Hand-over note, visit to a distributor for school and works laboratories

They want a triple beam balance: a lever balance with a pan, read from three sliding weights on three bars. It is for benches with no socket, in rooms where nobody replaces batteries. We would build 10,000 a year.

What they need:

- **Reading.** To 0.1 g, because worksheets and batch cards have one decimal place. A change of 0.1 g must be visible by eye.
- **Range.** 500 g with nothing added. Now and then 2 kg; loose extras are acceptable for that.
- **Samples.** A 130 mm evaporating dish must stand flat. Tall flasks and funnels go on too, so the space above the sample must be clear.
- **Careless placing.** 500 g set down 40 mm off centre should read within 0.1 g of the same sample in the middle.
- **Speed.** A steady reading within 10 seconds.
- **Zero.** Set by hand, without tools, on benches up to 1 degree out of level.
- **Storage.** The shelves take 520 mm in length and 180 mm in height. The loose extras have their own box.
- **Carrying.** 3 kg at most with all extras. Pupils carry it between rooms and tip it on its side, and nothing may come off.
- **Surroundings.** Indoors, dusty, with wet salts spilt on the pan and wiped off daily.
- **Cost.** They compare us with cheap electronic scales. We need a works cost of 40 euros or less, extras included.

Processes and suppliers are open.

# The design

**What 0.1 g means on a lever**

At balance, sample mass times load arm equals the sum of each poise's mass times its travel. Three decades suit the reading: 500 g by 100, 100 g by 10, and 10 g by 0.1. The fine bar then has 100 steps of 1.5 mm, which the eye can separate. The bars carry 610 g in all.

The load arm sets the weight of everything else. At 64 mm, with travels of 122.5, 145 and 150 mm, the poises weigh 261.2, 44.1 and 4.27 g. A 100 mm arm would still fit the shelf, but poises and extra weights grow in proportion, by about 0.6 kg. That takes the balance from 2.5 to 3.1 kg, over the limit.

For 2 kg I could put a heavier poise on the beam. It would weigh 64 × 2000 / 122.5 = 1045 g and hang some 15 mm below the pivots. The pointer would then move only 0.1 × 64 × 265 / 15,700 = 0.11 mm for 0.1 g, at every weighing. Loose weights on the beam's end are better. At 217 mm from the fulcrum, 295 g counts as 1000 g. Two of these and one of 147.5 g, which counts as 500 g, cover everything up to 2610 g. Without the small one there would be gaps from 610 to 1000 g and from 1610 to 2000 g.

**Pivots**

At 2 kg the fulcrum carries about 3.7 kg, or 36 N: sample, two hung weights, and 1.1 kg of pan, beam and poises. Small ball bearings with 5 mm bores would drag 0.5 × 0.0015 × 36 × 5 = 0.14 N·mm, which is 0.2 g at the pan before any grease. So I use knife edges: hardened O1 tool steel ground to 70 degrees, in 100 degree agate Vs. The agates are bought and lie loose on crowned backs, so each rocks into line with its knife. That saves aligning the seats by grinding, which the cost aim would not stand.

All four knives lie at one height, so the sample does not change the sensitivity. I aim for a moment of beam and poises (mass times depth below the knives) of about 3700 g·mm. Then 0.1 g moves the pointer 0.1 × 64 × 265 / 3700 = 0.46 mm.

**A pan with nothing above it**

A pan hung from a stirrup guides itself, but the stirrup stands over the sample. The pan therefore sits on top, at 155 mm, above beam and tower, and needs a guide or it falls over. A stem runs down from the pan carrier through the base. A check rod, 90 mm below the knives, ties it to a fixed post under the fulcrum. Rod and knives both span 64 mm, so the four pivots form a parallelogram and the pan stays level.

The guide costs friction. With 500 g at 40 mm off centre the rod carries 4.9 × 40 / 90 = 2.2 N. On two 1 mm wire pins in plain holes, at a dry friction of 0.2, this would give 2 × 0.2 × 2.2 × 0.5 = 0.44 N·mm, or 0.7 g at the pan. Reaching 0.1 g this way would put the rod some 630 mm below the knives, and the shelf allows 180 mm in all. So each end of the check rod has a small ball bearing, 3 mm across and pressed in flush, that turns on a 0.95 mm wire pin. Here the load is 2.2 N, not 36 N, and two bearings with 1 mm bores drag 2 × 0.5 × 0.0015 × 2.2 × 1 = 0.003 N·mm, or 0.005 g at the pan, before any grease or dust.

**Beam, poises and zero**

The beam is one aluminium die casting: body, three bars, bridge and pointer arm. Milling it from solid would break the cost aim. With 2.9 N on each hanger pin the bars bend about 5.8 × 194³ / (3 × 71,000 × 3000) = 0.07 mm. The notches are milled after casting, because a notch 0.025 mm out of place shifts the 500 g reading by 261 × 0.025 / 64 = 0.1 g.

The two large poises are zinc die castings. Each has a tooth that its own weight holds in a notch, and a pin under the bar that keeps it on. The 500 g poise holds a steel ballast block with shot behind a screw plug. One 1.5 mm pellet weighs 14 mg, or 0.03 g at full reading. The 100 g poise is cast 0.6 g heavy and drilled to mass. The small poise is folded stainless strip and stays put by friction.

Zero is a brass knob of about 26 g on an M8 × 1 thread. It travels 4.5 mm each way, which is 26 × 4.5 / 64 = 1.8 g. A bench 1 degree out takes 3700 × 0.0175 / 64 = 1.0 g. Steel slugs and shot in the cup under the pan set the coarse balance at the works.

**Bringing it to rest**

An oil dashpot would spill when a pupil tips the balance. Instead, an aluminium vane on the pointer swings between two ferrite magnets with 1.5 mm of air on each side. Eddy currents brake it and vanish at rest. The pointer's tip meets stops in the tower at 2 degrees each way.

**Base and making**

An iron base with 4 mm walls would weigh 7.2 × 4 / (2.7 × 2.5) = 4.3 times as much as aluminium with 2.5 mm walls. That is 1.7 kg against about 0.4 kg, and it breaks the mass limit. So base and tower are aluminium die castings, powder coated. They are separate because the base opens downward and the tower toward the beam. The yoke at the fulcrum and the pan carrier are zinc die castings, chromed.

Post and stem are headed from wire. Knob, hanger pins and weights are turned. Covers, vane, magnet keeper and check rod are stamped. The cup is moulded in ABS, its thread cut afterwards. The pan is drawn from stainless steel. Agates, ball bearings, magnets, shot, screws, nuts, dowels, the knob's clip and the plugs are bought.

**Assembly**

The yoke goes on the base first, aimed by a jig at the tower's slot and then dowelled, so that the vane will run in mid gap. Post and fulcrum agates follow. The beam is built up on the bench with knives, scales, poises, knob, hanger pins and vane; the carrier comes up round it and gets its agates. Beam and carrier are lowered into the yoke together. Friction plates and covers close the bearings. The check rod, with its ball bearings already pressed in, goes in from below and its two hairpins snap on. Tower, cup, slugs and pan complete it. On the test stand the post is slid until a test mass reads the same left and right, and is locked there. Then the hanger pins are set.

**Check against the brief**

- **Reading to 0.1 g:** the scale is divided for it. Accuracy at the high notches is to be tested.
- **0.1 g visible:** estimated at 0.46 mm. With two weights hung about 2 mm below the knife line it falls to about 0.35 mm. To be tested.
- **Range:** met, 610 g against 500 g, and 2610 g against 2 kg.
- **130 mm dish, clear space above:** met; the pan is flat over 145 mm.
- **500 g at 40 mm off centre:** to be tested, clean and dusty. The ball bearings drag about 0.005 g each way before any grease or dust, against 0.1 g allowed. But 0.03 mm of error in the post's height, or 0.023 mm between front and rear load arms (500 × 40 / 71 × 0.023 / 64), shifts it 0.1 g. Only the post adjusts; the arms' tolerance must be worked out before release. Until the test is passed, heavy samples belong in the middle.
- **10 seconds:** to be tested; I estimate half of critical damping. At 2 kg, sample and hung weights add 2000 × 64² + 590 × 217² = 36 million g·mm² of inertia, several times the empty beam's, so by the same estimate it swings on past 10 seconds: a miss. Stronger magnets must be worked out for that.
- **Zero at 1 degree:** 1.8 g available against about 1.0 g needed; to be tested. At 2 kg the weights, hung 2.2 mm low, then add 590 × 2.2 × 0.0175 / 64 = 0.35 g: a miss. The hanger pins must sit that much higher.
- **Shelf:** met, 464 mm long of 520, and 157 mm high of 180 with the pan at its highest.
- **Mass:** met, about 2.5 kg of 3 kg with the weights.
- **Tipping:** pins, covers and folded lips hold every moving part; to be tested. The check pins snap off at an estimated 2.3 to 3.1 N, though nothing pulls along them in use.
- **Dust and salts:** to be tested. The pan is stainless and the knives' bearings are covered. The check rod's ball bearings are open, and only the base around them keeps dust off. The knives are bare steel and run dry, so a damp room can rust them; they must change to a hardened stainless steel.
- **Cost:** not costed. Quotes, tooling and assembly time must be summed against 40 euros before release. The cast beam, loose agates, stamped parts and trimming with shot serve it.

One more limit: the bearings stand 71 mm apart front to back. A 2 kg sample more than about 45 mm toward the front or rear lifts the far one. Whether a warning is enough must be asked of the distributor; otherwise the forks must be wider.

design.py (build123d, millimetres) builds the pieces and their assembly, and ends with product, the parts list, where each made piece names the folder of its shop programs. Its other words: bodies: what moves as one, the first standing still; joins: how the copies of a body hold; joints: a tree, each at 0 in the pose drawn; holds_by: the pair that keeps a setting, or hand, or load; rattles: tumbles in a closed room; stops: copies that meet at the end of a range; loops: pins that close a linkage; order: each copy with the way it comes from, and how far; show: about six seconds of the product at work; beside: lies by the product; bends: pressed aside as the other moves; carries: the load of its use; yearly: how many are made in a year; spec: the ratings, loads, sizes and flows of such a product; tolerances: datums, sizes and fits that matter, by piece. Part 1 of 2:

FILE: design.py
"""Triple beam balance: 610 g on three poises, 2610 g with the hanging weights."""
from math import acos, atan, degrees, radians, sin, tan

from build123d import *


# Lever: x runs from the fulcrum; heights on beam and forks count from the knife line
KNIFE_Z = 115
LOAD_ARM = 64
HANGER_ARM = LOAD_ARM * 1000 / 295  # a weight of 295 g balances 1000 g
SWING = 2
ROD_Z = 25  # check rod above the bench
DRAFT = 1.5

# Base
BASE_WALL, BASE_ROUND = 2.5, 1.5
DECK_Z, STEP_Z, STEP_X = 67, 76, -19
PEDESTAL_FOOT, PEDESTAL_TOP = (-83, 31, 27), (-73, 20.5, 19.5)  # centre of the nose, half width, right end
WING_PLAN = [(-89, 20), (-65, 50), (10, 42), (21, 20)]
WING_Z, WING_SCALE, WING_LEAN = 59, 0.92, (-2, -12.5)
TRAY_PLAN = [(0, 34.5), (314, 24.5)]
TRAY_END, TRAY_Z, SEAT_Z, LEVEL_X = 324, 26, 18.5, 252
TRAY_TAB = [(262, 0), (308, 0), (308, 28.5), (262, 30)]
TROUGH_PLAN, TROUGH_Z = [(26, 20.5), (240, 15)], 6
STEM_HOLE, YOKE_HOLE = 12, 14.4
SLOT_X, SLOT_W = (254, 302), 5

# Forks, bearings and covers
FORK_W, FORK_IN, FORK_OUT = 18, 33, 39
FORK_TOP, FORK_SHOULDER, FORK_BOTTOM, CROSSBAR_Z = 7.5, -20, -24, -17.5
FOOT_T, KNIFE_SLOT, CUP_Z = 3.5, 7, -17
YOKE = dict(neck=15, foot=30, bottom=STEP_Z - KNIFE_Z, top=CROSSBAR_Z - 1)
CARRIER = dict(neck=12, foot=25, bottom=-44, top=CUP_Z)
STUB_M, STUB_PITCH, STUB_L, STUB_PLAIN = 14, 1.5, 17, 3  # the yoke's threaded stub under its foot
STUB_END = YOKE["bottom"] - STUB_L
DOWEL_X, DOWEL_DEPTH = 12, 2.8  # drilled through foot and base together, once a jig has aimed the yoke at the tower
AGATE_W, AGATE_H, AGATE_T, AGATE_V = 10, 6, 5.4, 100
AGATE_Y, AGATE_BACK, AGATE_CROWN = 32.85, 3.1, 20  # it lies loose on its crowned back, and rocks into line with the knife
PLATE_W, PLATE_H, PLATE_T, PLATE_SEAT = 13, 12, 0.5, 0.55  # friction plate and its recess
COVER_T, COVER_DEPTH, COVER_PLAY = 0.5, 9, 0.3
COVER_LIP, HORN_IN = 3, 31  # the lip hooks behind the upright's horn and takes the knife's end thrust
RIVET_D, RIVET_PILOT, RIVET_L, RIVET_Z = 1.5, 1.3, 4.8, -18.5  # type U drive screw, No. 00 x 3/16
KNIFE_D, KNIFE_SHANK, KNIFE_ANGLE = 8, 5, 70
KNIFE_ROOT, KNIFE_COLLAR, KNIFE_L, KNIFE_POINT, KNIFE_Y = 6.5, 2, 10.8, 0.7, 27.35
PRESS = 0.03

# Pan guide
# The post slides in the yoke. On the test stand a micrometer under it levels the check rod; then the set screw locks it
POST_BORE, POST_D, POST_TOP = 8, 7.95, 93
LOCK_M, LOCK_L, LOCK_Z = 4, 8, -30
STEM_D, SPIGOT_D, SPIGOT_L = 8, 6, 11
CLEVIS_W, CLEVIS_DEPTH, PIN_END = 1.3, 7.5, 3.5
ROD_W, ROD_T, ROD_END = 6, 1, 2.5
ROD_BEARING = (1, 3, ROD_T)  # bore, diameter and width of the ball bearing in each end of the check rod
WIRE_D, WIRE_R, WIRE_HOLE = 0.95, 2, 1.1  # check pin: a hairpin of thin wire that passes the bearing's bore and snaps on by hand
PIN_TIP, PIN_LOOP, PIN_BOW, PIN_HOOK, PIN_FLARE = 9, 12, 4.325, 10, 40  # the bow presses 0.15 on its clevis, and its hook opens 0.9 to pass
PIN_WRAP = degrees(acos(3 * WIRE_R / (PIN_BOW + WIRE_R)))
PIN_NECK = (PIN_BOW + WIRE_R) * sin(radians(PIN_WRAP))
PIN_PATH = [(PIN_TIP + PIN_LOOP, 0), (WIRE_R, 180), (PIN_LOOP - PIN_NECK, 0), (WIRE_R, -PIN_WRAP), (PIN_BOW, 2 * PIN_WRAP + PIN_HOOK),
            (WIRE_R, -PIN_WRAP - PIN_HOOK - PIN_FLARE), (2, 0)]  # length of a straight, or radius and angle of a bend
DOWEL_D, DOWEL_L = 2, 8

# Beam
BEAM_HALF, BEAM_BOTTOM, BEAM_WALL, CHEEK_BOSS = 27.5, -13, 3, 7
BODY_LEFT, BODY_RIGHT = -95, 23
BODY_TOP = [(-80, 4), (-48, 8), (-5, 18)]
PAD_X, PAD_PROUD, PAD_TOP = (15, 22), 1.5, 3  # on each cheek
BRIDGE_X, BRIDGE_T, BRIDGE_TOP = 201, 4, 13.5
LUG_X, LUG_W, LUG_TOP = 209, 9, 2
HANGER_Y, HANGER_Z, HANGER_M, HANGER_PITCH = 23, -3.5, 4, 0.7
HANGER_HOLES = [(-HANGER_Y, 7.5), (HANGER_Y, 10)]  # y, depth: blind in front, through at the back
LUG_FACE = LUG_X - 3.5 * tan(radians(1))  # where the hanger nut's rim meets the drafted lug
ARM_Y, ARM_Z, ARM_END = (-5.5, 4.5), (-2.5, 10), 283
TIP_W, POINTER_X, POINTER_Z = 6, (246, 264.5), 3.5
BARS = {"front": (-20.5, 6), "middle": (3, 9.5), "rear": (26.5, 13)}  # top rear edge: y, z
BAR_H, BAR_TOP_W, BAR_FOOT_W = 13.5, 3.3, 6.5
BAR_LEAN = degrees(atan((BAR_FOOT_W - BAR_TOP_W) / BAR_H))
DIVISIONS = {"front": (100, 1.5), "middle": (5, 24.5), "rear": (10, 14.5)}  # steps, pitch
POISE_X, POISE_L = 32, {"front": 16, "middle": 41, "rear": 21}  # left face at zero, length
TOOTH_IN, NOTCH_DEPTH, TOOTH_SPARE = 5, 0.9, 0.2  # the tooth is longer than the notch is deep, and seats on its flanks
TRAVEL = {bar: steps * pitch for bar, (steps, pitch) in DIVISIONS.items()}
NOTCH_X = {bar: POISE_X + POISE_L[bar] - TOOTH_IN for bar in ("middle", "rear")}
STRIP_X, STRIP_L, STRIP_H, STRIP_T = POISE_X + 0.5, 166, 9.5, 0.5
TICK_W, TICK_DEPTH, TICK_EDGE = 0.2, 0.3, 0.5

# Poises: sections in y and z from the bar's top rear edge
# Each is brought to 64 x its full reading / its travel: 261.22, 44.14 and 4.27 g
LIP, LIFT_ROOM = 3.5, 4  # the room lets the lip over the bar before the pin is in
POISE_SECTION = {"middle": [(-7.5, 5.5), (6, 5.5), (6, -17.8), (11.5, -19), (11.5, -42), (-21, -42), (-21, -10), (-7.5, -10)],
                 "rear": [(-7.5, 4.5), (6, 4.5), (6, -5), (11, -11), (11, -23), (-10.5, -23), (-10.5, -10), (-7.5, -10)]}
CHANNEL = [(-0.2, 0, 0.4), (-3.45, 0, 0.4), (-4.3, -LIP), (-25, -LIP), (-25, -BAR_H - LIFT_ROOM), (0.3, -BAR_H - LIFT_ROOM, 0.4)]
POISE_DRAFT, POISE_TIP = 0.6, {"middle": 1.5, "rear": 3}  # tipped so far, the tooth is clear of its notch
POISE_STOP = {"middle": 3.1, "rear": 4.4}  # and so far, its pin meets the bar
POISE_LEAN = {bar: POISE_DRAFT + degrees(atan(TOOTH_SPARE / (POISE_L[bar] - TOOTH_IN))) for bar in NOTCH_X}  # at rest on its tooth and the far end of its roof
OVERRUN = {"front": 3, "middle": 4.8, "rear": 2}  # from full scale to the bridge
BALLAST, BALLAST_Y, BALLAST_Z = (32, 25, 20), -4.5, -42
PLUG_M, PLUG_L, POISE_SHOT, PACKED = 12, 12, 1.6, 4.3  # grams and height of the shot that trims the large poise; the plug packs it tight
KEEP_Z = -BAR_H - 0.5  # a pin under the bar keeps each poise on; it stands near the left end, so the tooth lifts over twice as far
KEEP_PIN = {"middle": ((-8.5, POISE_SECTION["middle"][1][0], KEEP_Z - DOWEL_D / 2), 12), "rear": ((-5.5, -4.5, KEEP_Z - DOWEL_L), DOWEL_L)}  # its outer end, length
HEEL_SLOT = (5.6, -14.5, 5.2, 3)  # y, z, height, width
TRIM_D, TRIM_AT, TRIM_DEPTH = 3.5, (1.5, -20.3), 9  # the rear poise is cast 0.6 g heavy, and drilled as deep as its weighing asks
RIDER_T, RIDER_R, RIDER_TIP = 1, 1, 1.2
RIDER_HOLE = 4  # in its back; the punch is chosen for each coil's thickness
RIDER_PATH = [(-5.7, -4.4), (-4.4, 0.5), (0.8, 0.5), (0.8, -14.4), (-8, -14.4), (-8, -10.4)]

# Zero knob and its leaf
KNOB_Z, KNOB_M, KNOB_PITCH, KNOB_TRAVEL = -4.5, 8, 1, 4.5
KNOB_X, KNOB_TURN = BODY_LEFT - KNOB_TRAVEL, 360 * KNOB_TRAVEL / KNOB_PITCH  # its shoulder at mid travel
KNURL_D, KNURL, BARREL_D = 15, (-14, -7.5), 13  # lengths count from the shoulder
KNOB_THREAD, KNOB_CORE, TIP_D, KNOB_END = (2, 17.5), 6.5, 6, 20.7
CLIP_D, CLIP_T, CLIP_AT, CLIP_GROOVE = 4, 0.7, 18.7, 0.8  # an E-clip on the tip is the outward stop
KNOB_BOSS = CLIP_AT - 2 * KNOB_TRAVEL + 0.1  # the knob's nut in the beam
LEAF_X, LEAF_Z, LEAF_L, LEAF_SPAN, LEAF_W, LEAF_T = -90, -1, 34, 26, 2, 0.4  # the knob's shank bows it 0.5

# Hanger pin, along x from its groove
HANGER_THREAD, HANGER_CORE = (-13.5, -5.9), 3
HANGER_HEAD = [(3.7, -4.4), (4, -4.1), (4, -3.5), (1.3, 0), (2.4, 1.4), (2.4, 2.7), (1.9, 3.2)]  # radius, x; no tab passes the collar, whose cone leads it into the groove
HANGER_SLOT = (0.6, 1)  # width, depth: a screwdriver sets the arm and holds it while the nut is locked

# Damper
VANE_T, VANE_R, VANE_Y, VANE_FLANGE = 1.5, 1.5, -4, 8.5
VANE_X, VANE_SCREWS, SCREW_Y = (258, 276), (262, 272), 1.5
VANE_M, VANE_COLLAR = 2, 1  # drawn and tapped collars under the flange
VANE_OUTLINE = [(258, -55, 1), (267, -57, 1), (260, -81, 1), (279, -81, 1), (292, -44, 1), (276, -37, 1)]  # its part in the tower
KEEPER_X, KEEPER_L, KEEPER_H, KEEPER_T = 1.5, 23, 52, 1.5
MAGNET_D, MAGNET_T, MAGNET_Z, AIR_GAP = 20, 4, 38, 1.5  # ferrite, unlike poles facing: about half of critical damping
PEG_D, PEG_H, PEG_HOLE, PEG_X = 2.5, 0.9, 2.7, (4, 19)  # half-sheared pegs set the keeper on the tower's floor
KEEPER_GAP = VANE_T + 2 * (AIR_GAP + MAGNET_T)

# Tower, from the middle of its open face's lower edge
TOWER_X, TOWER_WALL, TOWER_FLOOR = 266, 2, 2.5
STOREYS = [((0, 21, 48), (77, 14, 39.5), 40), ((72, 10.5, 37), (122, 8, 31), 22)]  # (height, half width, depth) at foot and top; radius of the back
TOWER_SCREW_X, STOP_X = 33, 12.5
TONGUE_X, TONGUE_W, TONGUE_H = (1, 27), 4.5, 2  # runs in the base's slot
ZERO_W, ZERO_H = 7, 39

# Pan and cup
PAN_D, PAN_H, PAN_T, PAN_R, PAN_Z = 152, 7, 1, 2.2, 155
BOSS_M, BOSS_PITCH, BOSS_BORE, BOSS_H = 52, 1.5, 45, 8
CUP_H = PAN_Z - PAN_T - KNIFE_Z - CUP_Z
CUP_WALL, CUP_FLOOR, CUP_LEDGE, CUP_THREAD = 2.5, 4, 33, 11
CUP_SEAT, KEY_D, KEY_H, KEY_Y = 17, 3.5, 2.5, 6  # two pegs in the carrier's seat keep the cup from turning
CUP_OUTSIDE = [(9, 0, 1), (9.4, 18, 5), (19, CUP_LEDGE - CUP_WALL, 1.5), (28, CUP_LEDGE - CUP_WALL, 2), (28.5, CUP_H)]
CUP_INSIDE = [(6.5, CUP_FLOOR, 0.8), (6.9, 18.8, 5), (17.7, CUP_LEDGE, 2), (24.9, CUP_LEDGE, 0.8), (25.2, CUP_H - CUP_THREAD)]
SLUG_D, SLUG_T, SLUGS, SHOT_H, SHOT_GRAMS = 45.5, 3, 3, 15.5, 7.6  # they balance the empty beam

# Hanging weights
WEIGHTS = {"large": (37, 57, 24), "small": (34, 41, 25.7)}  # diameter, height, and a bore that leaves them 5 g light
WEIGHT_ROOF, WEIGHT_SHOT = 3, 5  # grams of shot bring each to 295 or 147.5 g after painting
HEAP_D = 12.6  # the room that this shot takes, at 4.7 g/cm3
CAP_D, CAP_PRESS, CAP_H, CAP_T, CAP_SEAT = 28, 0.1, 7, 1, 7.5  # a DIN 443 cup plug shuts the bore
STANDING, LYING = [(195, -78, -23), (213, -117, -48)], (265, -94, -60)  # on the bench: x, y, angle
TAB_W, TAB_H, TAB_T, TAB_HOLE, TAB_HOLE_Z = 12, 18.5, 1.5, 6.5, 8.5
TAB_BEVEL = 1.1  # narrows the hole's rim to an edge that centres in the hanger pin's groove
TAB_SLOT = (TAB_W + 0.6, TAB_T + 0.1)
TAB_OUTLINE = [(9, -WEIGHT_ROOF - 3, 1), (9, -WEIGHT_ROOF, 0.8), (TAB_W / 2, -WEIGHT_ROOF, 0.5), (TAB_W / 2, TAB_H, 3)]

ON_BASE = (Align.CENTER, Align.CENTER, Align.MIN)
HANGING = (Align.CENTER, Align.CENTER, Align.MAX)


def both_sides(half):
    """Corners (x, y[, radius]) and their mirror images across x = 0."""
    return half + [(-x, *rest) for x, *rest in reversed(half)]


def outline(corners):
    """A face through corners (x, y[, radius])."""
    points = [corner[:2] for corner in corners]
    clockwise = sum((b[0] - a[0]) * (b[1] + a[1]) for a, b in zip(points, points[1:] + points[:1])) > 0
    face = Face(Wire.make_polygon(points[::-1] if clockwise else points))
    for x, y, *radius in corners:
        if radius:
            face = face.fillet_2d(radius[0], [face.vertices().sort_by_distance((x, y))[0]])
    return face


def turned(profile):
    """A solid of revolution about z from corners (radius, z[, fillet])."""
    with BuildPart() as part:
        with BuildSketch(Plane.XZ):
            add(outline(profile))
        revolve(axis=Axis.Z)
    return part.part


def drafted(x, y, z0, z1, taper=DRAFT, r=0):
    """A block over the ranges x and y that narrows from z0 toward z1; r rounds all edges but those at z0."""
    with BuildPart() as part:
        with BuildSketch(Plane.XY.offset(z0)):
            with Locations((sum(x) / 2, sum(y) / 2)):
                Rectangle(abs(x[1] - x[0]), abs(y[1] - y[0]))
        extrude(amount=abs(z1 - z0), dir=(0, 0, z1 - z0), taper=taper)
        if r:
            fillet(part.edges().filter_by(lambda edge: abs(edge.center().Z - z0) > 0.01), r)
    return part.part


def folded(path, thickness, radius):
    """The section of a sheet that is bent along a centre line."""
    with BuildSketch() as section:
        with BuildLine():
            FilletPolyline(path, radius=radius + thickness / 2)
        trace(line_width=thickness)
    return section.sketch


def above_bench(part):
    return part.edges().filter_by(lambda edge: edge.center().Z > 0.1)


def creases(part):
    """The edges above the bench where two faces meet at an angle."""
    def sharp(edge):
        first, second = (face.normal_at(edge @ 0.5) for face in part.faces() if edge in face.edges())
        return first.dot(second) < 0.99
    return above_bench(part).filter_by(sharp)


def base_shape(inset):
    """The base's outer form, or with an inset the room under it."""
    with BuildPart() as pedestal:
        for z, (nose, half, end) in ((0, PEDESTAL_FOOT), (STEP_Z, PEDESTAL_TOP)):
            with BuildSketch(Plane.XY.offset(z)):
                with BuildLine():
                    r = half - inset
                    Polyline((nose, -r), (end - inset, -r), (end - inset, r), (nose, r))
                    ThreePointArc((nose, r), (nose - r, 0), (nose, -r))
                make_face()
        loft(ruled=True)
        with BuildSketch(Plane.XY.offset(DECK_Z - inset)):
            with Locations((-80, 0)):
                Rectangle(160, 80)
            with Locations((STEP_X + 45, 0)):
                Circle(45 - inset, mode=Mode.SUBTRACT)
        extrude(amount=20, taper=-6, mode=Mode.SUBTRACT)
        split(bisect_by=Plane.XY.offset(STEP_Z - 2 * inset), keep=Keep.BOTTOM)
        fillet(above_bench(pedestal), BASE_ROUND)
    with BuildPart() as wing:
        plan = offset(outline(WING_PLAN), -inset, kind=Kind.INTERSECTION, mode=Mode.PRIVATE) if inset else outline(WING_PLAN)
        loft([plan.face(), Pos(*WING_LEAN, WING_Z) * plan.face().scale(WING_SCALE, about=(0, 0, 0))], ruled=True)
        split(bisect_by=Plane((0, 20, WING_Z - inset), z_dir=(0, 0.15, 1)), keep=Keep.BOTTOM)
        fillet(above_bench(wing), BASE_ROUND)
    with BuildPart() as tray:
        with BuildSketch():
            with BuildLine():
                (x0, y0), (x1, y1) = TRAY_PLAN
                Polyline((x1, y1), (x0, y0), (x0, -y0), (x1, -y1))
                ThreePointArc((x1, -y1), (TRAY_END, 0), (x1, y1))
            make_face()
            add(outline(TRAY_TAB))
            if inset:
                offset(amount=-inset, kind=Kind.INTERSECTION)
        extrude(amount=TRAY_Z + 1, taper=5)
        with BuildSketch(Plane.XZ):
            with BuildLine():
                Polyline((LEVEL_X, SEAT_Z - inset), (330, SEAT_Z - inset), (330, 40), (-5, 40), (-5, TRAY_Z - inset))
                TangentArc((LEVEL_X, SEAT_Z - inset), (-5, TRAY_Z - inset), tangent=(-1, 0))
            make_face()
        extrude(amount=50, both=True, mode=Mode.SUBTRACT)
        with BuildSketch(Plane.XY.offset(TROUGH_Z - inset)):
            (x0, y0), (x1, y1) = TROUGH_PLAN
            grow = 0.8 * inset
            add(outline([(x0 - grow, -y0 - grow), (x1 + grow, -y1 - grow), (x1 + grow, y1 + grow), (x0 - grow, y0 + grow)]))
        extrude(amount=25, taper=-14, mode=Mode.SUBTRACT)
        fillet(above_bench(tray).filter_by(lambda edge: edge.center().X > 5 and abs(edge.center().X - LEVEL_X) > 0.1), 0.6 if inset else BASE_ROUND)
    with BuildPart() as whole:
        add([pedestal.part, tray.part, wing.part, mirror(wing.part, Plane.XZ, mode=Mode.PRIVATE)])
        if not inset:
            fillet(creases(whole.part), BASE_ROUND)
    return whole.part


def base_hollow():
    """The room under the base, with the holes through its top."""
    with BuildPart() as hollow:
        add(base_shape(BASE_WALL))
        for x, d, top in ((-LOAD_ARM, STEM_HOLE, DECK_Z), (0, YOKE_HOLE, STEP_Z)):
            with Locations((x, 0, top + 1)):
                Cone(d / 2 + 0.4, d / 2, 8, align=HANGING)
        with BuildSketch(Plane.XY.offset(SEAT_Z - 4)):
            with Locations((sum(SLOT_X) / 2, 0)):
                SlotOverall(SLOT_X[1] - SLOT_X[0], SLOT_W + 0.4)
        extrude(amount=5, taper=3)
    return hollow.part


def make_base():
    with BuildPart() as base:
        add(base_shape(0))
        add(base_hollow(), mode=Mode.SUBTRACT)
        with Locations((DOWEL_X, 0, STEP_Z)):
            Hole(DOWEL_D / 2, DOWEL_DEPTH + 0.7)
    return base.part


def bearing_seat():
    """What the slide cores out of the fork's rear upright: knife slot, shouldered agate seat and friction plate recess."""
    with BuildPart() as seat:
        with BuildSketch(Plane.XZ.offset(-FORK_OUT)):
            Rectangle(AGATE_W + 0.25, 2 * AGATE_BACK + 0.07)
        extrude(amount=FORK_OUT - AGATE_Y + 0.15, taper=0.6)
        with BuildSketch(Plane.XZ.offset(-FORK_OUT)):
            with Locations((0, 2)):
                Rectangle(KNIFE_SLOT + 0.2, 14)
        extrude(amount=FORK_OUT - HORN_IN + 1, taper=1)
        with BuildSketch(Plane.XZ.offset(-FORK_OUT)):
            Rectangle(PLATE_W + 0.4, PLATE_H + 0.4)
        extrude(amount=PLATE_SEAT)
    return seat.part


def fork_casting(neck, foot, bottom, top):
    """Fork, neck and round foot of yoke and carrier, before drilling."""
    with BuildPart() as fork:
        with BuildSketch(Plane.XZ):
            with BuildLine():
                half = FORK_W / 2
                Polyline((-half, FORK_SHOULDER), (-half, FORK_TOP - 0.2), (0, FORK_TOP), (half, FORK_TOP - 0.2), (half, FORK_SHOULDER))
                ThreePointArc((half, FORK_SHOULDER), (0, FORK_BOTTOM), (-half, FORK_SHOULDER))
            make_face()
        extrude(amount=FORK_OUT, both=True)
        with BuildSketch(Plane.YZ):
            add(outline(both_sides([(FORK_IN, CROSSBAR_Z, 2), (FORK_IN, -4.5), (HORN_IN, -3), (HORN_IN, 20)])))
        extrude(amount=FORK_W, both=True, taper=-1, mode=Mode.SUBTRACT)
        add(turned([(0, bottom), (foot / 2, bottom), (foot / 2, bottom + FOOT_T - 0.4, 1), (neck / 2, bottom + FOOT_T, 2), (neck / 2, top), (0, top)]))
        add([bearing_seat(), bearing_seat().rotate(Axis.Z, 180)], mode=Mode.SUBTRACT)
    return fork.part


def yoke_casting():
    """With the stub, and a rib behind the neck for the post's set screw."""
    bottom, r = YOKE["bottom"], STUB_M / 2
    with BuildPart() as yoke:
        add(fork_casting(**YOKE))
        add(turned([(0, STUB_END), (r - 1, STUB_END), (r, STUB_END + 1), (r, bottom), (0, bottom)]))
        with BuildSketch(Plane.XY.offset(bottom + 1)):
            with Locations((0, POST_BORE / 2 + LOCK_L / 2)):
                Circle(LOCK_L / 2)
        extrude(amount=FORK_SHOULDER - bottom)
    return yoke.part


def carrier_casting():
    """With the cup's seat."""
    with BuildPart() as carrier:
        add(fork_casting(**CARRIER))
        with Locations((0, 0, CUP_Z)):
            Cylinder(CUP_SEAT / 2, 2, align=HANGING)
    return carrier.part


def drilled_fork(casting, holes):
    """holes: diameter, place of the upper end, depth."""
    with BuildPart() as fork:
        add(casting)
        for d, top, depth in holes:
            with Locations(top):
                Cylinder(d / 2, depth, align=HANGING, mode=Mode.SUBTRACT)
        with Locations(*[Plane((0, side * FORK_OUT, RIVET_Z), z_dir=(0, side, 0)) for side in (1, -1)]):
            Cylinder(RIVET_PILOT / 2, RIVET_L + 1, align=HANGING, mode=Mode.SUBTRACT)
    return fork.part

def make_yoke():
    return drilled_fork(yoke_casting(), [(POST_BORE, (0, 0, CUP_Z), CUP_Z - STUB_END), (DOWEL_D, (DOWEL_X, 0, YOKE["bottom"] + FOOT_T), FOOT_T),
                                         (LOCK_M, Plane((0, YOKE["foot"] / 2, LOCK_Z), z_dir=(0, 1, 0)), YOKE["foot"] / 2)])


def make_carrier():
    return drilled_fork(carrier_casting(), [(5, (0, 0, CUP_Z), CUP_Z - CARRIER["bottom"]), (SPIGOT_D, (0, 0, CARRIER["bottom"] + SPIGOT_L + 2), SPIGOT_L + 2),
                                            *[(KEY_D + 0.2, (0, y, CUP_Z), KEY_H + 0.5) for y in (KEY_Y, -KEY_Y)]])

def clevis_profile(d, top):
    """Radius and z of a rod with a chamfered lower end; the origin lies on its check pin."""
    return [(0, -PIN_END), (d / 2 - 0.5, -PIN_END), (d / 2, 0.5 - PIN_END), *top]


POST_L, STEM_L, SPIGOT_R = POST_TOP - ROD_Z, KNIFE_Z + CARRIER["bottom"] - ROD_Z, (SPIGOT_D + PRESS) / 2
POST = clevis_profile(POST_D, [(POST_D / 2, POST_L - 0.5), (POST_D / 2 - 0.5, POST_L), (0, POST_L)])
STEM = clevis_profile(STEM_D, [(STEM_D / 2, STEM_L), (SPIGOT_R, STEM_L), (SPIGOT_R, STEM_L + SPIGOT_L - 1), (SPIGOT_R - 0.4, STEM_L + SPIGOT_L), (0, STEM_L + SPIGOT_L)])


def clevis_rod(profile):
    """A rod whose lower end is slotted for the check rod."""
    with BuildPart() as rod:
        add(turned(profile))
        with Locations((0, 0, -PIN_END)):
            Box(2 * STEM_D, CLEVIS_W, CLEVIS_DEPTH, align=ON_BASE, mode=Mode.SUBTRACT)
        Cylinder(WIRE_HOLE / 2, 2 * STEM_D, rotation=(90, 0, 0), mode=Mode.SUBTRACT)
    return rod.part


def make_post():
    return clevis_rod(POST)


def make_stem():
    return clevis_rod(STEM)


def make_check_pin():
    """Its straight leg lies on the y axis; the other bows round the clevis at the origin."""
    with BuildPart() as pin:
        with BuildLine():
            at, way = Vector(0, PIN_TIP), Vector(0, -1)
            for size, angle in PIN_PATH:
                leg = JernArc(at, way, size, angle) if angle else Line(at, at + way * size)
                at, way = leg @ 1, leg % 1
        with BuildSketch(Plane.XZ.offset(-PIN_TIP)):
            Circle(WIRE_D / 2)
        sweep()
    return pin.part


ROD_OUTLINE = both_sides([(LOAD_ARM / 2 + ROD_END, -ROD_W / 2, 2), (LOAD_ARM / 2 + ROD_END, ROD_W / 2, 2)])
ROD_HOLES = [(ROD_BEARING[1], side * LOAD_ARM / 2, 0) for side in (1, -1)]
PLATE_OUTLINE = both_sides([(PLATE_W / 2, -PLATE_H / 2, 1), (PLATE_W / 2, PLATE_H / 2, 1)])
LEAF_OUTLINE = both_sides([(LEAF_W / 2, -LEAF_L / 2, 0.5), (LEAF_W / 2, LEAF_L / 2, 0.5)])


def blanked(corners, thickness, holes=()):
    """A flat stamping with holes (diameter, x, y)."""
    with BuildPart() as part:
        with BuildSketch():
            add(outline(corners))
            for d, x, y in holes:
                with Locations((x, y)):
                    Circle(d / 2, mode=Mode.SUBTRACT)
        extrude(amount=thickness)
    return part.part


def make_check_rod():
    return blanked(ROD_OUTLINE, ROD_T, ROD_HOLES)


def make_friction_plate():
    return blanked(PLATE_OUTLINE, PLATE_T)


def make_leaf():
    return blanked(LEAF_OUTLINE, LEAF_T)


def make_tab():
    with BuildPart() as tab:
        add(blanked(both_sides(TAB_OUTLINE), TAB_T))
        with Locations((0, TAB_HOLE_Z, TAB_T)):
            CounterSinkHole(TAB_HOLE / 2, TAB_HOLE / 2 + TAB_BEVEL, counter_sink_angle=90)
    return tab.part


def make_slug():
    return Cylinder(SLUG_D / 2, SLUG_T, align=ON_BASE)


def make_agate():
    """V bearing; the origin lies in the root of the V."""
    top = AGATE_H - AGATE_BACK
    mouth = top * tan(radians(AGATE_V / 2))
    with BuildPart() as agate:
        add(blanked([(0, 0), *both_sides([(mouth, top), (AGATE_W / 2, top), (AGATE_W / 2, -AGATE_H)])], AGATE_T))
        with Locations((0, AGATE_CROWN - AGATE_BACK, AGATE_T / 2)):
            Cylinder(AGATE_CROWN, 2 * AGATE_W, rotation=(0, 90, 0), mode=Mode.INTERSECT)
    return agate.part


COVER_HALF, COVER_TOP, COVER_SPAN = (size + COVER_PLAY for size in (FORK_W / 2, FORK_TOP, FORK_OUT - HORN_IN))
COVER_CHIN = [(COVER_HALF - COVER_T, FORK_SHOULDER), (0, FORK_BOTTOM - 1.5, 12), (COVER_T - COVER_HALF, FORK_SHOULDER)]


def make_cover():
    """Its face lies on z = 0, y is up, and its three flanges stand toward +z."""
    side, top, mid, back = COVER_HALF + COVER_T / 2, COVER_TOP + COVER_T / 2, COVER_T / 2, COVER_SPAN + 1.5 * COVER_T
    with BuildPart() as cover:
        with BuildSketch(Plane.XZ.offset(-FORK_SHOULDER)):
            add(folded([(-side, COVER_DEPTH), (-side, mid), (side, mid), (side, COVER_DEPTH)], COVER_T, COVER_T))
        extrude(amount=FORK_SHOULDER - COVER_TOP + 2 * COVER_T)
        with BuildSketch(Plane.YZ):
            add(folded([(0, mid), (top, mid), (top, back), (top - COVER_LIP, back)], COVER_T, COVER_T))
        extrude(amount=COVER_HALF - 2 * COVER_T, both=True)
        add(blanked(COVER_CHIN, COVER_T))
        with Locations((0, RIVET_Z)):
            Cylinder(RIVET_D / 2 + 0.1, 2, mode=Mode.SUBTRACT)
    return cover.part


def make_knife():
    """The edge lies on the axis and faces -y."""
    r, shank = KNIFE_D / 2, (KNIFE_SHANK + PRESS) / 2
    with BuildPart() as knife:
        add(turned([(0, -KNIFE_ROOT), (shank - 0.4, -KNIFE_ROOT), (shank, 0.8 - KNIFE_ROOT), (shank, 0), (r, 0), (r, KNIFE_L - KNIFE_POINT), (0, KNIFE_L)]))
        with BuildSketch(Plane.XY.offset(KNIFE_COLLAR)):
            Circle(KNIFE_D)
            flank = KNIFE_D * tan(radians(KNIFE_ANGLE / 2))
            add(outline([(0, 0), (flank, KNIFE_D), (-flank, KNIFE_D)]), mode=Mode.SUBTRACT)
        extrude(amount=KNIFE_L, mode=Mode.SUBTRACT)
    return knife.part


def body_side(drop):
    """The beam's body seen from the front, with its top lowered by drop."""
    with BuildSketch() as side:
        with BuildLine():
            top = [(x, z - drop) for x, z in BODY_TOP]
            Spline(top, tangents=[(1, 0), (1, 0)])
            Polyline(top[-1], (40, top[-1][1]), (40, -20), (-100, -20), (-100, top[0][1]), top[0])
        make_face()
    return side.sketch


def pointer_side(side):
    """The scallop above (1) or below (-1) the pointer's rib."""
    start, end = POINTER_X
    face, rib = (ARM_Z[side > 0] + side * 0.5), POINTER_Z + side * 0.6
    with BuildPart() as scallop:
        with BuildSketch(Plane((0, ARM_Y[1] - TIP_W, POINTER_Z), (1, 0, 0), (0, -1, side * tan(radians(2 * DRAFT))))):
            with BuildLine():
                a, b = face - POINTER_Z, rib - POINTER_Z
                TangentArc((end - 3, b), (start, a), tangent=(-1, 0))
                Polyline((start, a), (start - 0.5, side * 15), (ARM_END + 5, side * 15), (ARM_END + 5, -side * 0.6), (end, -side * 0.6), (end, b), (end - 3, b))
            make_face()
        extrude(amount=8)
    return scallop.part


def beam_outside():
    """All that the die's upper half forms."""
    with BuildPart() as beam:
        with BuildSketch(Plane.XY.offset(BEAM_BOTTOM)):
            with Locations(((BODY_LEFT + BODY_RIGHT) / 2, 0)):
                RectangleRounded(BODY_RIGHT - BODY_LEFT, 2 * BEAM_HALF, 1.5)
        extrude(amount=35, taper=1)
        with BuildSketch(Plane.XZ):
            add(body_side(0))
        extrude(amount=BEAM_HALF + 1, both=True, mode=Mode.INTERSECT)
        for y, z in BARS.values():
            with BuildSketch(Plane.YZ.offset(BODY_RIGHT - 2)):
                with Locations((y, z)):
                    add(outline([(0, -BAR_H), (-BAR_H * tan(radians(DRAFT)), 0, 0.6), (-BAR_TOP_W, 0, 0.6), (-BAR_FOOT_W, -BAR_H)]))
            extrude(amount=BRIDGE_X + 2 - BODY_RIGHT + 2)
            add(drafted((BODY_RIGHT - 2, POISE_X), (y - BAR_FOOT_W, y), z - BAR_H, z))  # root: the poise's stop
        add(drafted((BRIDGE_X, BRIDGE_X + BRIDGE_T), (-BEAM_HALF, BEAM_HALF), BEAM_BOTTOM + 2, BRIDGE_TOP, 1, r=0.4))
        for side in (1, -1):
            add(drafted(PAD_X, (side * (BEAM_HALF - 2.5), side * (BEAM_HALF + PAD_PROUD)), BEAM_BOTTOM, PAD_TOP, 1, r=1.2))
            add(drafted((BRIDGE_X + 1, LUG_X), (side * (BEAM_HALF - LUG_W), side * BEAM_HALF), BEAM_BOTTOM + 2, LUG_TOP, 1))
        add(drafted((BRIDGE_X + 2, ARM_END), ARM_Y, *ARM_Z))
        add(pointer_side(1), mode=Mode.SUBTRACT)
    return beam.part


def beam_underside():
    """All that the die's lower half forms: the body's hollow, the cup's opening, the steps under bars and arm."""
    with BuildPart() as hollow:
        add(drafted((BODY_LEFT + BEAM_WALL, BODY_RIGHT - BEAM_WALL - 0.5), (BEAM_WALL - BEAM_HALF, BEAM_HALF - BEAM_WALL), BEAM_BOTTOM, 20))
        with BuildSketch(Plane.XZ):
            add(body_side(BEAM_WALL))
        extrude(amount=BEAM_HALF, both=True, mode=Mode.INTERSECT)
        fillet(hollow.edges().filter_by(lambda edge: edge.center().Z > BEAM_BOTTOM + 1 and abs(edge.center().Y) > 1 or edge.center().Z > 0 and not BODY_LEFT + 5 < edge.center().X < 10), 1.5)
        add(drafted((BODY_LEFT - 1, BODY_LEFT + KNOB_BOSS), (-8, 8), 5, BEAM_BOTTOM - 1), mode=Mode.SUBTRACT)  # knob boss
        for side in (1, -1):
            for x in (0, -LOAD_ARM):  # knife bosses
                add(drafted((x - 6, x + 6), (side * (BEAM_HALF - CHEEK_BOSS - 0.7), side * (BEAM_HALF + 1)), 16, BEAM_BOTTOM - 1), mode=Mode.SUBTRACT)
            add(drafted((LEAF_X - 3.5, LEAF_X + 3.5), (side * LEAF_SPAN / 2, side * (LEAF_L / 2 + 3)), 3, -4), mode=Mode.SUBTRACT)  # the leaf's seats
        for half, top in ((LEAF_L / 2 + 0.6, LEAF_Z + LEAF_T), (LEAF_SPAN / 2 - 2, LEAF_Z + 1.5)):  # its slot through seats and boss, and room to bow
            add(drafted((LEAF_X - LEAF_W / 2 - 0.6, LEAF_X + LEAF_W / 2 + 0.6), (-half, half), BEAM_BOTTOM, top))
        with BuildSketch(Plane.XY.offset(-1)):
            with Locations((9 - LOAD_ARM, 0)):
                SlotOverall(47, 38)
        extrude(amount=20, taper=3)
    with BuildPart() as steps:
        with BuildSketch(Plane.YZ):
            treads = [(y + dy, z - BAR_H) for y, z in BARS.values() for dy in (-BAR_FOOT_W - 2, 2)]
            add(outline([(-BEAM_HALF - 3, BEAM_BOTTOM), *treads, (BEAM_HALF + 3, BEAM_BOTTOM)]))
        extrude(amount=ARM_END)
        add(drafted((BODY_RIGHT - 1, BRIDGE_X + 1), (-40, 40), BEAM_BOTTOM, 5, 3), mode=Mode.INTERSECT)
        inner = BEAM_HALF - LUG_W - 0.5
        add(drafted((BRIDGE_X - 3, ARM_END + 8), (-inner, inner), BEAM_BOTTOM, ARM_Z[0], 3))
        add(drafted((BRIDGE_X - 3, LUG_X + 3), (-BEAM_HALF - 2, BEAM_HALF + 2), BEAM_BOTTOM, BEAM_BOTTOM + 2, 3))
        add(drafted((BRIDGE_X + BRIDGE_T + 1, POINTER_X[0] - 2), (ARM_Y[0] + 2.5, ARM_Y[1] - 2.5), ARM_Z[0] - 1, ARM_Z[1] - BEAM_WALL, 3, r=1))
        add(pointer_side(-1))
    return hollow.part + steps.part


def make_beam():
    with BuildPart() as beam:
        add(beam_outside())
        add(beam_underside(), mode=Mode.SUBTRACT)
        for bar, first in NOTCH_X.items():
            (y, z), (steps, pitch) = BARS[bar], DIVISIONS[bar]
            with BuildSketch(Plane.XZ.offset(-y)):
                with Locations(*[(first + i * pitch, z - NOTCH_DEPTH) for i in range(steps + 1)]):
                    add(outline([(0, 0), (2, 2), (-2, 2)]))
            extrude(amount=BAR_FOOT_W, mode=Mode.SUBTRACT)
        with Locations((0, 0, 0), (-LOAD_ARM, 0, 0)):
            Cylinder(KNIFE_SHANK / 2, 3 * BEAM_HALF, rotation=(90, 0, 0), mode=Mode.SUBTRACT)
        with Locations((BODY_LEFT, 0, KNOB_Z)):
            Cylinder(KNOB_M / 2, 2 * KNOB_BOSS + 2, rotation=(0, 90, 0), mode=Mode.SUBTRACT)
        for y, depth in HANGER_HOLES:
            with Locations((LUG_X, y, HANGER_Z)):
                Cylinder(HANGER_M / 2, 2 * depth, rotation=(0, 90, 0), mode=Mode.SUBTRACT)
        with Locations(*[(x, SCREW_Y, 0) for x in VANE_SCREWS]):
            Cylinder(1.2, 30, mode=Mode.SUBTRACT)
    return beam.part


def ticks(bar):
    """Place and length of each tick on a strip."""
    steps, pitch = DIVISIONS[bar]
    zero = POISE_X + POISE_L[bar] / 2 - STRIP_X
    return [(zero + i * pitch, 5.5 if bar != "front" or i % 10 == 0 else 4.5 if i % 5 == 0 else 3.2) for i in range(steps + 1)]


def make_strip(bar):
    with BuildPart() as strip:
        Box(STRIP_L, STRIP_H, STRIP_T, align=Align.MIN)
        with BuildSketch(Plane.XY.offset(STRIP_T)):
            add([Pos(x, STRIP_H - TICK_EDGE - length / 2) * Face.make_rect(TICK_W, length) for x, length in ticks(bar)])
        extrude(amount=-TICK_DEPTH, mode=Mode.SUBTRACT)
    return strip.part


def make_zero_plate():
    with BuildPart() as plate:
        Box(ZERO_W, ZERO_H, STRIP_T, align=(Align.MIN, Align.CENTER, Align.MIN))
        with Locations((ZERO_W / 2, 0, STRIP_T)):
            Box(ZERO_W - 1, TICK_W, TICK_DEPTH, align=HANGING, mode=Mode.SUBTRACT)
    return plate.part


def poise_channel(bar):
    """The way for the bar through a poise, less the tooth that drops into the notches."""
    tooth = POISE_L[bar] / 2 - TOOTH_IN
    with BuildPart() as channel:
        with BuildSketch(Plane.YZ.offset(tooth)):
            add(outline(CHANNEL))
            if bar == "rear":
                with Locations(HEEL_SLOT[:2]):
                    SlotOverall(*HEEL_SLOT[2:], rotation=90)
        extrude(amount=POISE_L[bar], both=True, taper=-POISE_DRAFT)
        with BuildSketch(Plane.XZ.offset(-1)):
            with Locations((tooth, -NOTCH_DEPTH - TOOTH_SPARE)):
                add(outline([(0, 0, 0.3), (2, 2), (-2, 2)]))
        extrude(amount=7, mode=Mode.SUBTRACT)
    return channel.part


def ballast_pocket():
    length, width, height = BALLAST
    return drafted((-length / 2 - 1, length / 2 + 1), (BALLAST_Y - width / 2 - 1, BALLAST_Y + width / 2 + 1), BALLAST_Z - 1, BALLAST_Z + height + 0.3, r=0.4)


def poise_outside(bar):
    """The origin lies on the bar's top rear edge, at the poise's index."""
    front, top = POISE_SECTION[bar][0]
    with BuildPart() as poise:
        with BuildSketch(Plane.YZ):
            add(outline([(*corner, 0.8) for corner in POISE_SECTION[bar]]))
        extrude(amount=POISE_L[bar] / 2, both=True, taper=POISE_DRAFT)
        with BuildSketch(Plane.XZ.offset(-front - 0.5)):  # index
            add(outline([(0, 0.3 - LIP), (2.8, top - 1), (-2.8, top - 1)]))
        extrude(amount=0.9)
    return poise.part


def make_large_poise():
    with BuildPart() as poise:
        add(poise_outside("middle"))
        add([poise_channel("middle"), ballast_pocket()], mode=Mode.SUBTRACT)
        with Locations(KEEP_PIN["middle"][0]):
            Cylinder(DOWEL_D / 2, 14, rotation=(90, 0, 0), mode=Mode.SUBTRACT)
    return poise.part


def make_rear_poise():
    with BuildPart() as poise:
        add(poise_outside("rear"))
        add(poise_channel("rear"), mode=Mode.SUBTRACT)
        with Locations(KEEP_PIN["rear"][0]):
            Cylinder(DOWEL_D / 2, 14, mode=Mode.SUBTRACT)
        with Locations((POISE_L["rear"] / 2, *TRIM_AT)):
            Cylinder(TRIM_D / 2, 2 * TRIM_DEPTH, rotation=(0, 90, 0), mode=Mode.SUBTRACT)
    return poise.part


def make_ballast():
    with BuildPart() as ballast:
        Box(*BALLAST, align=ON_BASE)
        Hole(PLUG_M / 2)
    return ballast.part


def make_rider():
    """The 10 g poise; its two lips are folded round the bar after fitting."""
    half, tip = POISE_L["front"] / 2, RIDER_PATH[0][1]
    with BuildPart() as rider:
        with BuildSketch(Plane.YZ):
            add(folded(RIDER_PATH, RIDER_T, RIDER_R))
        extrude(amount=half, both=True)
        with BuildSketch(Plane.XZ.offset(2)):
            add(outline([(0, tip), *both_sides([(RIDER_TIP, tip + RIDER_TIP), (half + 1, tip + RIDER_TIP), (half + 1, tip - 1)])]))
        extrude(amount=6, mode=Mode.SUBTRACT)
        with Locations((0, RIDER_PATH[2][0], -BAR_H / 2)):
            Cylinder(RIDER_HOLE / 2, 2 * RIDER_T, rotation=(90, 0, 0), mode=Mode.SUBTRACT)
    return rider.part


def make_knob():
    (back, step), (start, end), head, barrel, core, tip = KNURL, KNOB_THREAD, KNURL_D / 2, BARREL_D / 2, KNOB_CORE / 2, TIP_D / 2
    return turned([(0, back), (head - 0.5, back), (head, back + 0.5), (head, step), (barrel, step), (barrel, -0.5), (barrel - 0.5, 0), (core, 0), (core, start),
                   (KNOB_M / 2, start), (KNOB_M / 2, end - 1), (tip, end), (tip, CLIP_AT), (CLIP_D / 2, CLIP_AT), (CLIP_D / 2, CLIP_AT + CLIP_GROOVE),
                   (tip, CLIP_AT + CLIP_GROOVE), (tip, KNOB_END - 0.3), (tip - 0.3, KNOB_END), (0, KNOB_END)])


def make_hanger_pin():
    (tip, end), core, r, (width, depth) = HANGER_THREAD, HANGER_CORE / 2, HANGER_M / 2, HANGER_SLOT
    with BuildPart() as pin:
        add(turned([(0, tip), (core, tip), (r, tip + r - core), (r, end), (core, end), (core, HANGER_HEAD[0][1]), *HANGER_HEAD, (0, HANGER_HEAD[-1][1])]))
        with Locations((0, 0, HANGER_HEAD[-1][1])):
            Box(width, 4 * r, depth, align=HANGING, mode=Mode.SUBTRACT)
    return pin.part

def make_vane():
    """The origin lies at the flange's left end, in the blade's middle plane, on the pointer tip's underside."""
    (left, right), top = VANE_X, ARM_Z[0]
    with BuildPart() as vane:
        with BuildSketch(Plane.YZ):
            add(folded([(0, -10), (0, -VANE_T / 2), (VANE_FLANGE, -VANE_T / 2)], VANE_T, VANE_R))
        extrude(amount=right - left)
        with BuildSketch(Plane.XZ):
            with Locations((-left, -top)):
                add(outline([(left, top - 5), *VANE_OUTLINE, (right, top - 5)]))
        extrude(amount=VANE_T / 2, both=True)
        with Locations(*[(x - left, SCREW_Y - VANE_Y) for x in VANE_SCREWS]):
            Cylinder((VANE_M + VANE_T) / 2, VANE_T + VANE_COLLAR, align=HANGING)
            Hole(VANE_M / 2)
    return vane.part

def make_keeper():
    half = (KEEPER_GAP + KEEPER_T) / 2
    with BuildPart() as keeper:
        with BuildSketch(Plane.YZ):
            add(folded(both_sides([(half, KEEPER_H), (half, KEEPER_T / 2)]), KEEPER_T, KEEPER_T))
        extrude(amount=KEEPER_L)
        for z, mode in ((0, Mode.ADD), (KEEPER_T, Mode.SUBTRACT)):
            with Locations(*[(x, 0, z) for x in PEG_X]):
                Cylinder(PEG_D / 2, PEG_H, align=HANGING, mode=mode)
    return keeper.part


def tower_storey(foot, top, back_r, inset):
    """One of the tower's two storeys: it narrows upward, and toward its rounded back."""
    with BuildPart() as back:
        for z, _, depth in (foot, top):
            with BuildSketch(Plane.XY.offset(z)):
                with BuildLine():
                    x = depth - inset - back_r
                    Polyline((x, back_r), (-40, back_r), (-40, -back_r), (x, -back_r))
                    ThreePointArc((x, -back_r), (x + back_r, 0), (x, back_r))
                make_face()
        loft(ruled=True)
    with BuildPart() as storey:
        with BuildSketch(Plane.YZ):
            low = TOWER_FLOOR if inset and not foot[0] else foot[0] - 2
            add(outline(both_sides([(foot[1] - inset, low), (top[1] - inset, top[0] - inset)])))
        extrude(amount=foot[2] + 1, taper=DRAFT)
        add(back.part, mode=Mode.INTERSECT)
        fillet(storey.edges().filter_by(lambda e: e.center().X > 1 and e.center().Z > foot[0] + 5), 0.8 if inset else 1.5)
    return storey.part


def tower_shape(inset):
    """The tower's outer form, or with an inset the room inside."""
    lower, upper = (tower_storey(*storey, inset) for storey in STOREYS)
    return lower + upper


def tip_height(z, swing):
    """Where a corner of the pointer's tip stands in the tower when the beam has swung."""
    return KNIFE_Z - SEAT_Z + Vector(ARM_END, 0, z).rotate(Axis.Y, -swing).Z


def tower_hollow():
    """The room in the tower, less the pointer's two stops and the screw's boss."""
    with BuildPart() as hollow:
        add(tower_shape(TOWER_WALL))
        rise = (ARM_END - TOWER_X - STOP_X) * tan(radians(DRAFT))
        low, high = tip_height(ARM_Z[0], -SWING) - rise, tip_height(ARM_Z[1], SWING) + rise
        for x, width, z0, z1 in ((STOP_X, 30, low - 2, low), (STOP_X, 3, high, high + 10), (TOWER_SCREW_X - 4.5, 8, 0, 11)):
            with BuildSketch(Plane.YZ.offset(x)):
                with Locations((0, (z0 + z1) / 2)):
                    Rectangle(width, z1 - z0)
            extrude(amount=30, taper=-DRAFT, mode=Mode.SUBTRACT)
    return hollow.part


def tower_tongue():
    return drafted(TONGUE_X, (-TONGUE_W / 2, TONGUE_W / 2), 0, -TONGUE_H, 3)


def make_tower():
    with BuildPart() as tower:
        add([tower_shape(0), tower_tongue()])
        add(tower_hollow(), mode=Mode.SUBTRACT)
        with Locations((TOWER_SCREW_X, 0, 0)):
            Cylinder(2, 13, align=ON_BASE, mode=Mode.SUBTRACT)
        with Locations(*[(KEEPER_X + x, VANE_Y, 0) for x in PEG_X]):
            Cylinder(PEG_HOLE / 2, 2 * TOWER_FLOOR, align=ON_BASE, mode=Mode.SUBTRACT)
    return tower.part


def cup_keys():
    return [Pos(0, y) * turned([(0, 0), (KEY_D / 2, 0), (KEY_D / 2 - 0.05, -KEY_H, 0.4), (0, -KEY_H)]) for y in (KEY_Y, -KEY_Y)]


def make_cup():
    mouth = [(BOSS_M / 2, CUP_H), (BOSS_M / 2, CUP_H - CUP_THREAD)]
    with BuildPart() as cup:
        add([turned([(2.75, 0), *CUP_OUTSIDE, *mouth, *reversed(CUP_INSIDE), (2.75, CUP_FLOOR)]), *cup_keys()])
    return cup.part


def make_pan():
    """The origin lies in the middle of its top."""
    r = PAN_D / 2
    return turned([(0, 0), (r, 0, PAN_R + PAN_T), (r, -PAN_H), (r - PAN_T, -PAN_H), (r - PAN_T, -PAN_T, PAN_R), (0, -PAN_T)])


def make_boss():
    r, bore = BOSS_M / 2, BOSS_BORE / 2
    return turned([(bore, 0), (r, 0), (r, 1 - BOSS_H), (r - 1, -BOSS_H), (bore, -BOSS_H)])


def make_weight(size):
    d, height, bore = WEIGHTS[size]
    with BuildPart() as weight:
        add(turned([(bore / 2, CAP_SEAT), (CAP_D / 2, CAP_SEAT), (CAP_D / 2, 0.5), (CAP_D / 2 + 0.5, 0), (d / 2, 0, 1), (d / 2, height, 1.5), (0, height),
                    (0, height - WEIGHT_ROOF), (bore / 2, height - WEIGHT_ROOF)]))
        with BuildSketch(Plane.XY.offset(height)):
            SlotCenterToCenter(*TAB_SLOT)
        extrude(amount=-WEIGHT_ROOF, mode=Mode.SUBTRACT)
    return weight.part


def make_screw(d, length, head, height):
    return turned([(0, -length), (d / 2, -length), (d / 2, 0), (head / 2, 0), (head / 2, height, 0.6 * height), (0, height)])


def make_nut(d, across, height):
    with BuildPart() as nut:
        with BuildSketch():
            RegularPolygon(across / 2, 6, major_radius=False)
            Circle(d / 2, mode=Mode.SUBTRACT)
        extrude(amount=height)
    return nut.part


def make_ring(bore, d, height):
    return turned([(bore / 2, 0), (d / 2, 0), (d / 2, height), (bore / 2, height)])


def make_pin(d, length):
    return Cylinder(d / 2, length, align=ON_BASE)


def make_set_screw(d, length):
    return Cylinder(d / 2, length, align=HANGING)


def make_cap():
    r = (CAP_D + CAP_PRESS) / 2
    return turned([(0, 0), (r, 0, 1.5 * CAP_T), (r, -CAP_H), (r - CAP_T, -CAP_H), (r - CAP_T, -CAP_T, CAP_T / 2), (0, -CAP_T)])


def make_clip():
    with BuildPart() as clip:
        add(make_ring(CLIP_D, 9, CLIP_T))
        Box(9, 3.3, 2, align=(Align.MIN, Align.CENTER, Align.CENTER), mode=Mode.SUBTRACT)
    return clip.part


def make_shot():
    r = CUP_INSIDE[0][0] - 0.05
    return turned([(5.2, 0), (r, 0, 0.9), (r, SHOT_H), (0, SHOT_H), (0, 5), (5.2, 5)])


def make_weight_shot():
    return Sphere(HEAP_D / 2, align=ON_BASE)


if __name__ == "__main__":
    fulcrum, load = Pos(0, 0, KNIFE_Z), Pos(-LOAD_ARM, 0, KNIFE_Z)
    sides = (Rot(90, 0, 0), Rot(0, 0, 180) * Rot(90, 0, 0))  # z points out of the front or the back, y up
    bearings = [pivot * side for pivot in (fulcrum, load) for side in sides]
    upright = [place * Rot(0, 0, turn) for place, turn in zip(bearings, (0, 0, 180, 180))]
    on_bar = {bar: fulcrum * Pos(POISE_X + POISE_L[bar] / 2, y, z) for bar, (y, z) in BARS.items()}
    for bar, lean in POISE_LEAN.items():
        tooth = POISE_L[bar] / 2 - TOOTH_IN
        on_bar[bar] *= Pos(tooth, 0, TOOTH_SPARE) * Rot(0, -lean, 0) * Pos(-tooth, 0, 0)
    on_face = {bar: fulcrum * Pos(STRIP_X, y - BAR_FOOT_W, z - BAR_H) * Rot(90 - BAR_LEAN, 0, 0) * Pos(0, 0.4, 0) for bar, (y, z) in BARS.items()}
    hangers = [fulcrum * Pos(0, side * HANGER_Y, HANGER_Z) * Rot(0, 90, 0) for side in (-1, 1)]
    in_tower, in_cup = Pos(TOWER_X, 0, SEAT_Z), load * Pos(0, 0, CUP_Z)
    in_keeper = in_tower * Pos(0, VANE_Y, TOWER_FLOOR) * Rot(0, -DRAFT, 0) * Pos(KEEPER_X, 0, 0)
    (z0, y0, _), (z1, y1, _), _ = STOREYS[1]
    z0 -= 2
    zero_z = KNIFE_Z + POINTER_Z - SEAT_Z
    up, along = Vector(0, y0 - y1, z1 - z0), Vector(1, tan(radians(DRAFT)), 0)
    on_tower = in_tower * Plane(Vector(0, -y0, z0) + up * ((zero_z - z0) / (z1 - z0)) + along * 0.3, along, along.cross(up)).location
    *standing, lying = (Pos(x, y) * Rot(0, 0, angle) for x, y, angle in (*STANDING, LYING))
    lying *= Pos(-WEIGHTS["large"][1], 0, WEIGHTS["large"][0] / 2) * Rot(0, 90, 0)
    weights = [(standing[0], "large"), (lying, "large"), (standing[1], "small")]
    heaps = [standing[0], lying * Pos((WEIGHTS["large"][2] - HEAP_D) / 2, 0, 0), standing[1]]  # the shot lies on the cap, or on the bore's low side
    knife, agate, plate, cover, tab, slug = make_knife(), make_agate(), make_friction_plate(), make_cover(), make_tab(), make_slug()
    large_weight, hanger_pin, check_pin = make_weight("large"), make_hanger_pin(), make_check_pin()
    on_knob, in_ballast = fulcrum * Pos(KNOB_X, 0, KNOB_Z) * Rot(0, 90, 0), on_bar["middle"] * Pos(0, BALLAST_Y, BALLAST_Z + 0.3)

    assembly = Compound(children=[
        Location() * make_base(),  # Base-1
        fulcrum * make_yoke(),  # Yoke-1
        Pos(0, 0, STEP_Z - 2 * BASE_WALL - 2.5) * make_ring(15, 28, 2.5),  # Yoke washer-1
        Pos(0, 0, STEP_Z - 2 * BASE_WALL - 2.5 - 7) * make_nut(STUB_M, 21, 7),  # Yoke nut-1
        Pos(DOWEL_X, 0, STEP_Z - DOWEL_DEPTH) * make_pin(DOWEL_D, DOWEL_L),  # Dowel-1
        Pos(0, 0, ROD_Z) * make_post(),  # Post-1
        fulcrum * Pos(0, POST_D / 2 + LOCK_L, LOCK_Z) * Rot(-90, 0, 0) * make_set_screw(LOCK_M, LOCK_L),  # Post screw-1
        load * make_carrier(),  # Carrier-1
        Pos(-LOAD_ARM, 0, ROD_Z) * make_stem(),  # Stem-1
        Pos(-LOAD_ARM / 2, ROD_T / 2, ROD_Z) * Rot(90, 0, 0) * make_check_rod(),  # Check rod-1
        *[Pos(x, ROD_T / 2, ROD_Z) * Rot(90, 0, 0) * make_ring(*ROD_BEARING) for x in (0, -LOAD_ARM)],  # Rod bearing
        *[Pos(x, 0, ROD_Z) * Rot(0, turn, 0) * check_pin for x, turn in ((0, 0), (-LOAD_ARM, 180))],  # Check pin
        *[place * Pos(0, 0, KNIFE_Y) * knife for place in upright],  # Knife
        *[place * Pos(0, 0, AGATE_Y) * agate for place in upright],  # Agate
        *[place * Pos(0, 0, FORK_OUT - (PLATE_SEAT + PLATE_T) / 2) * plate for place in bearings],  # Friction plate
        *[place * Pos(0, 0, FORK_OUT + COVER_T) * Rot(0, 180, 0) * cover for place in bearings],  # Cover
        *[place * Pos(0, RIVET_Z, FORK_OUT + COVER_T) * make_screw(RIVET_D, RIVET_L, 2.5, 0.8) for place in bearings],  # Drive screw
        fulcrum * make_beam(),  # Beam-1
        on_face["front"] * make_strip("front"),  # Front strip-1
        on_face["middle"] * make_strip("middle"),  # Middle strip-1
        on_face["rear"] * make_strip("rear"),  # Rear strip-1
        on_bar["front"] * make_rider(),  # Rider-1
        on_bar["middle"] * make_large_poise(),  # Large poise-1
        in_ballast * make_ballast(),  # Ballast-1
        in_ballast * Pos(0, 0, BALLAST[2] - PACKED) * make_pin(PLUG_M - 2, PACKED),  # Poise shot-1
        in_ballast * Pos(0, 0, BALLAST[2] - PACKED - PLUG_L) * Rot(180, 0, 0) * make_set_screw(PLUG_M, PLUG_L),  # Poise plug-1
        on_bar["middle"] * Pos(KEEP_PIN["middle"][0]) * Rot(90, 0, 0) * make_pin(DOWEL_D, KEEP_PIN["middle"][1]),  # Poise pin-1
        on_bar["rear"] * make_rear_poise(),  # Rear poise-1
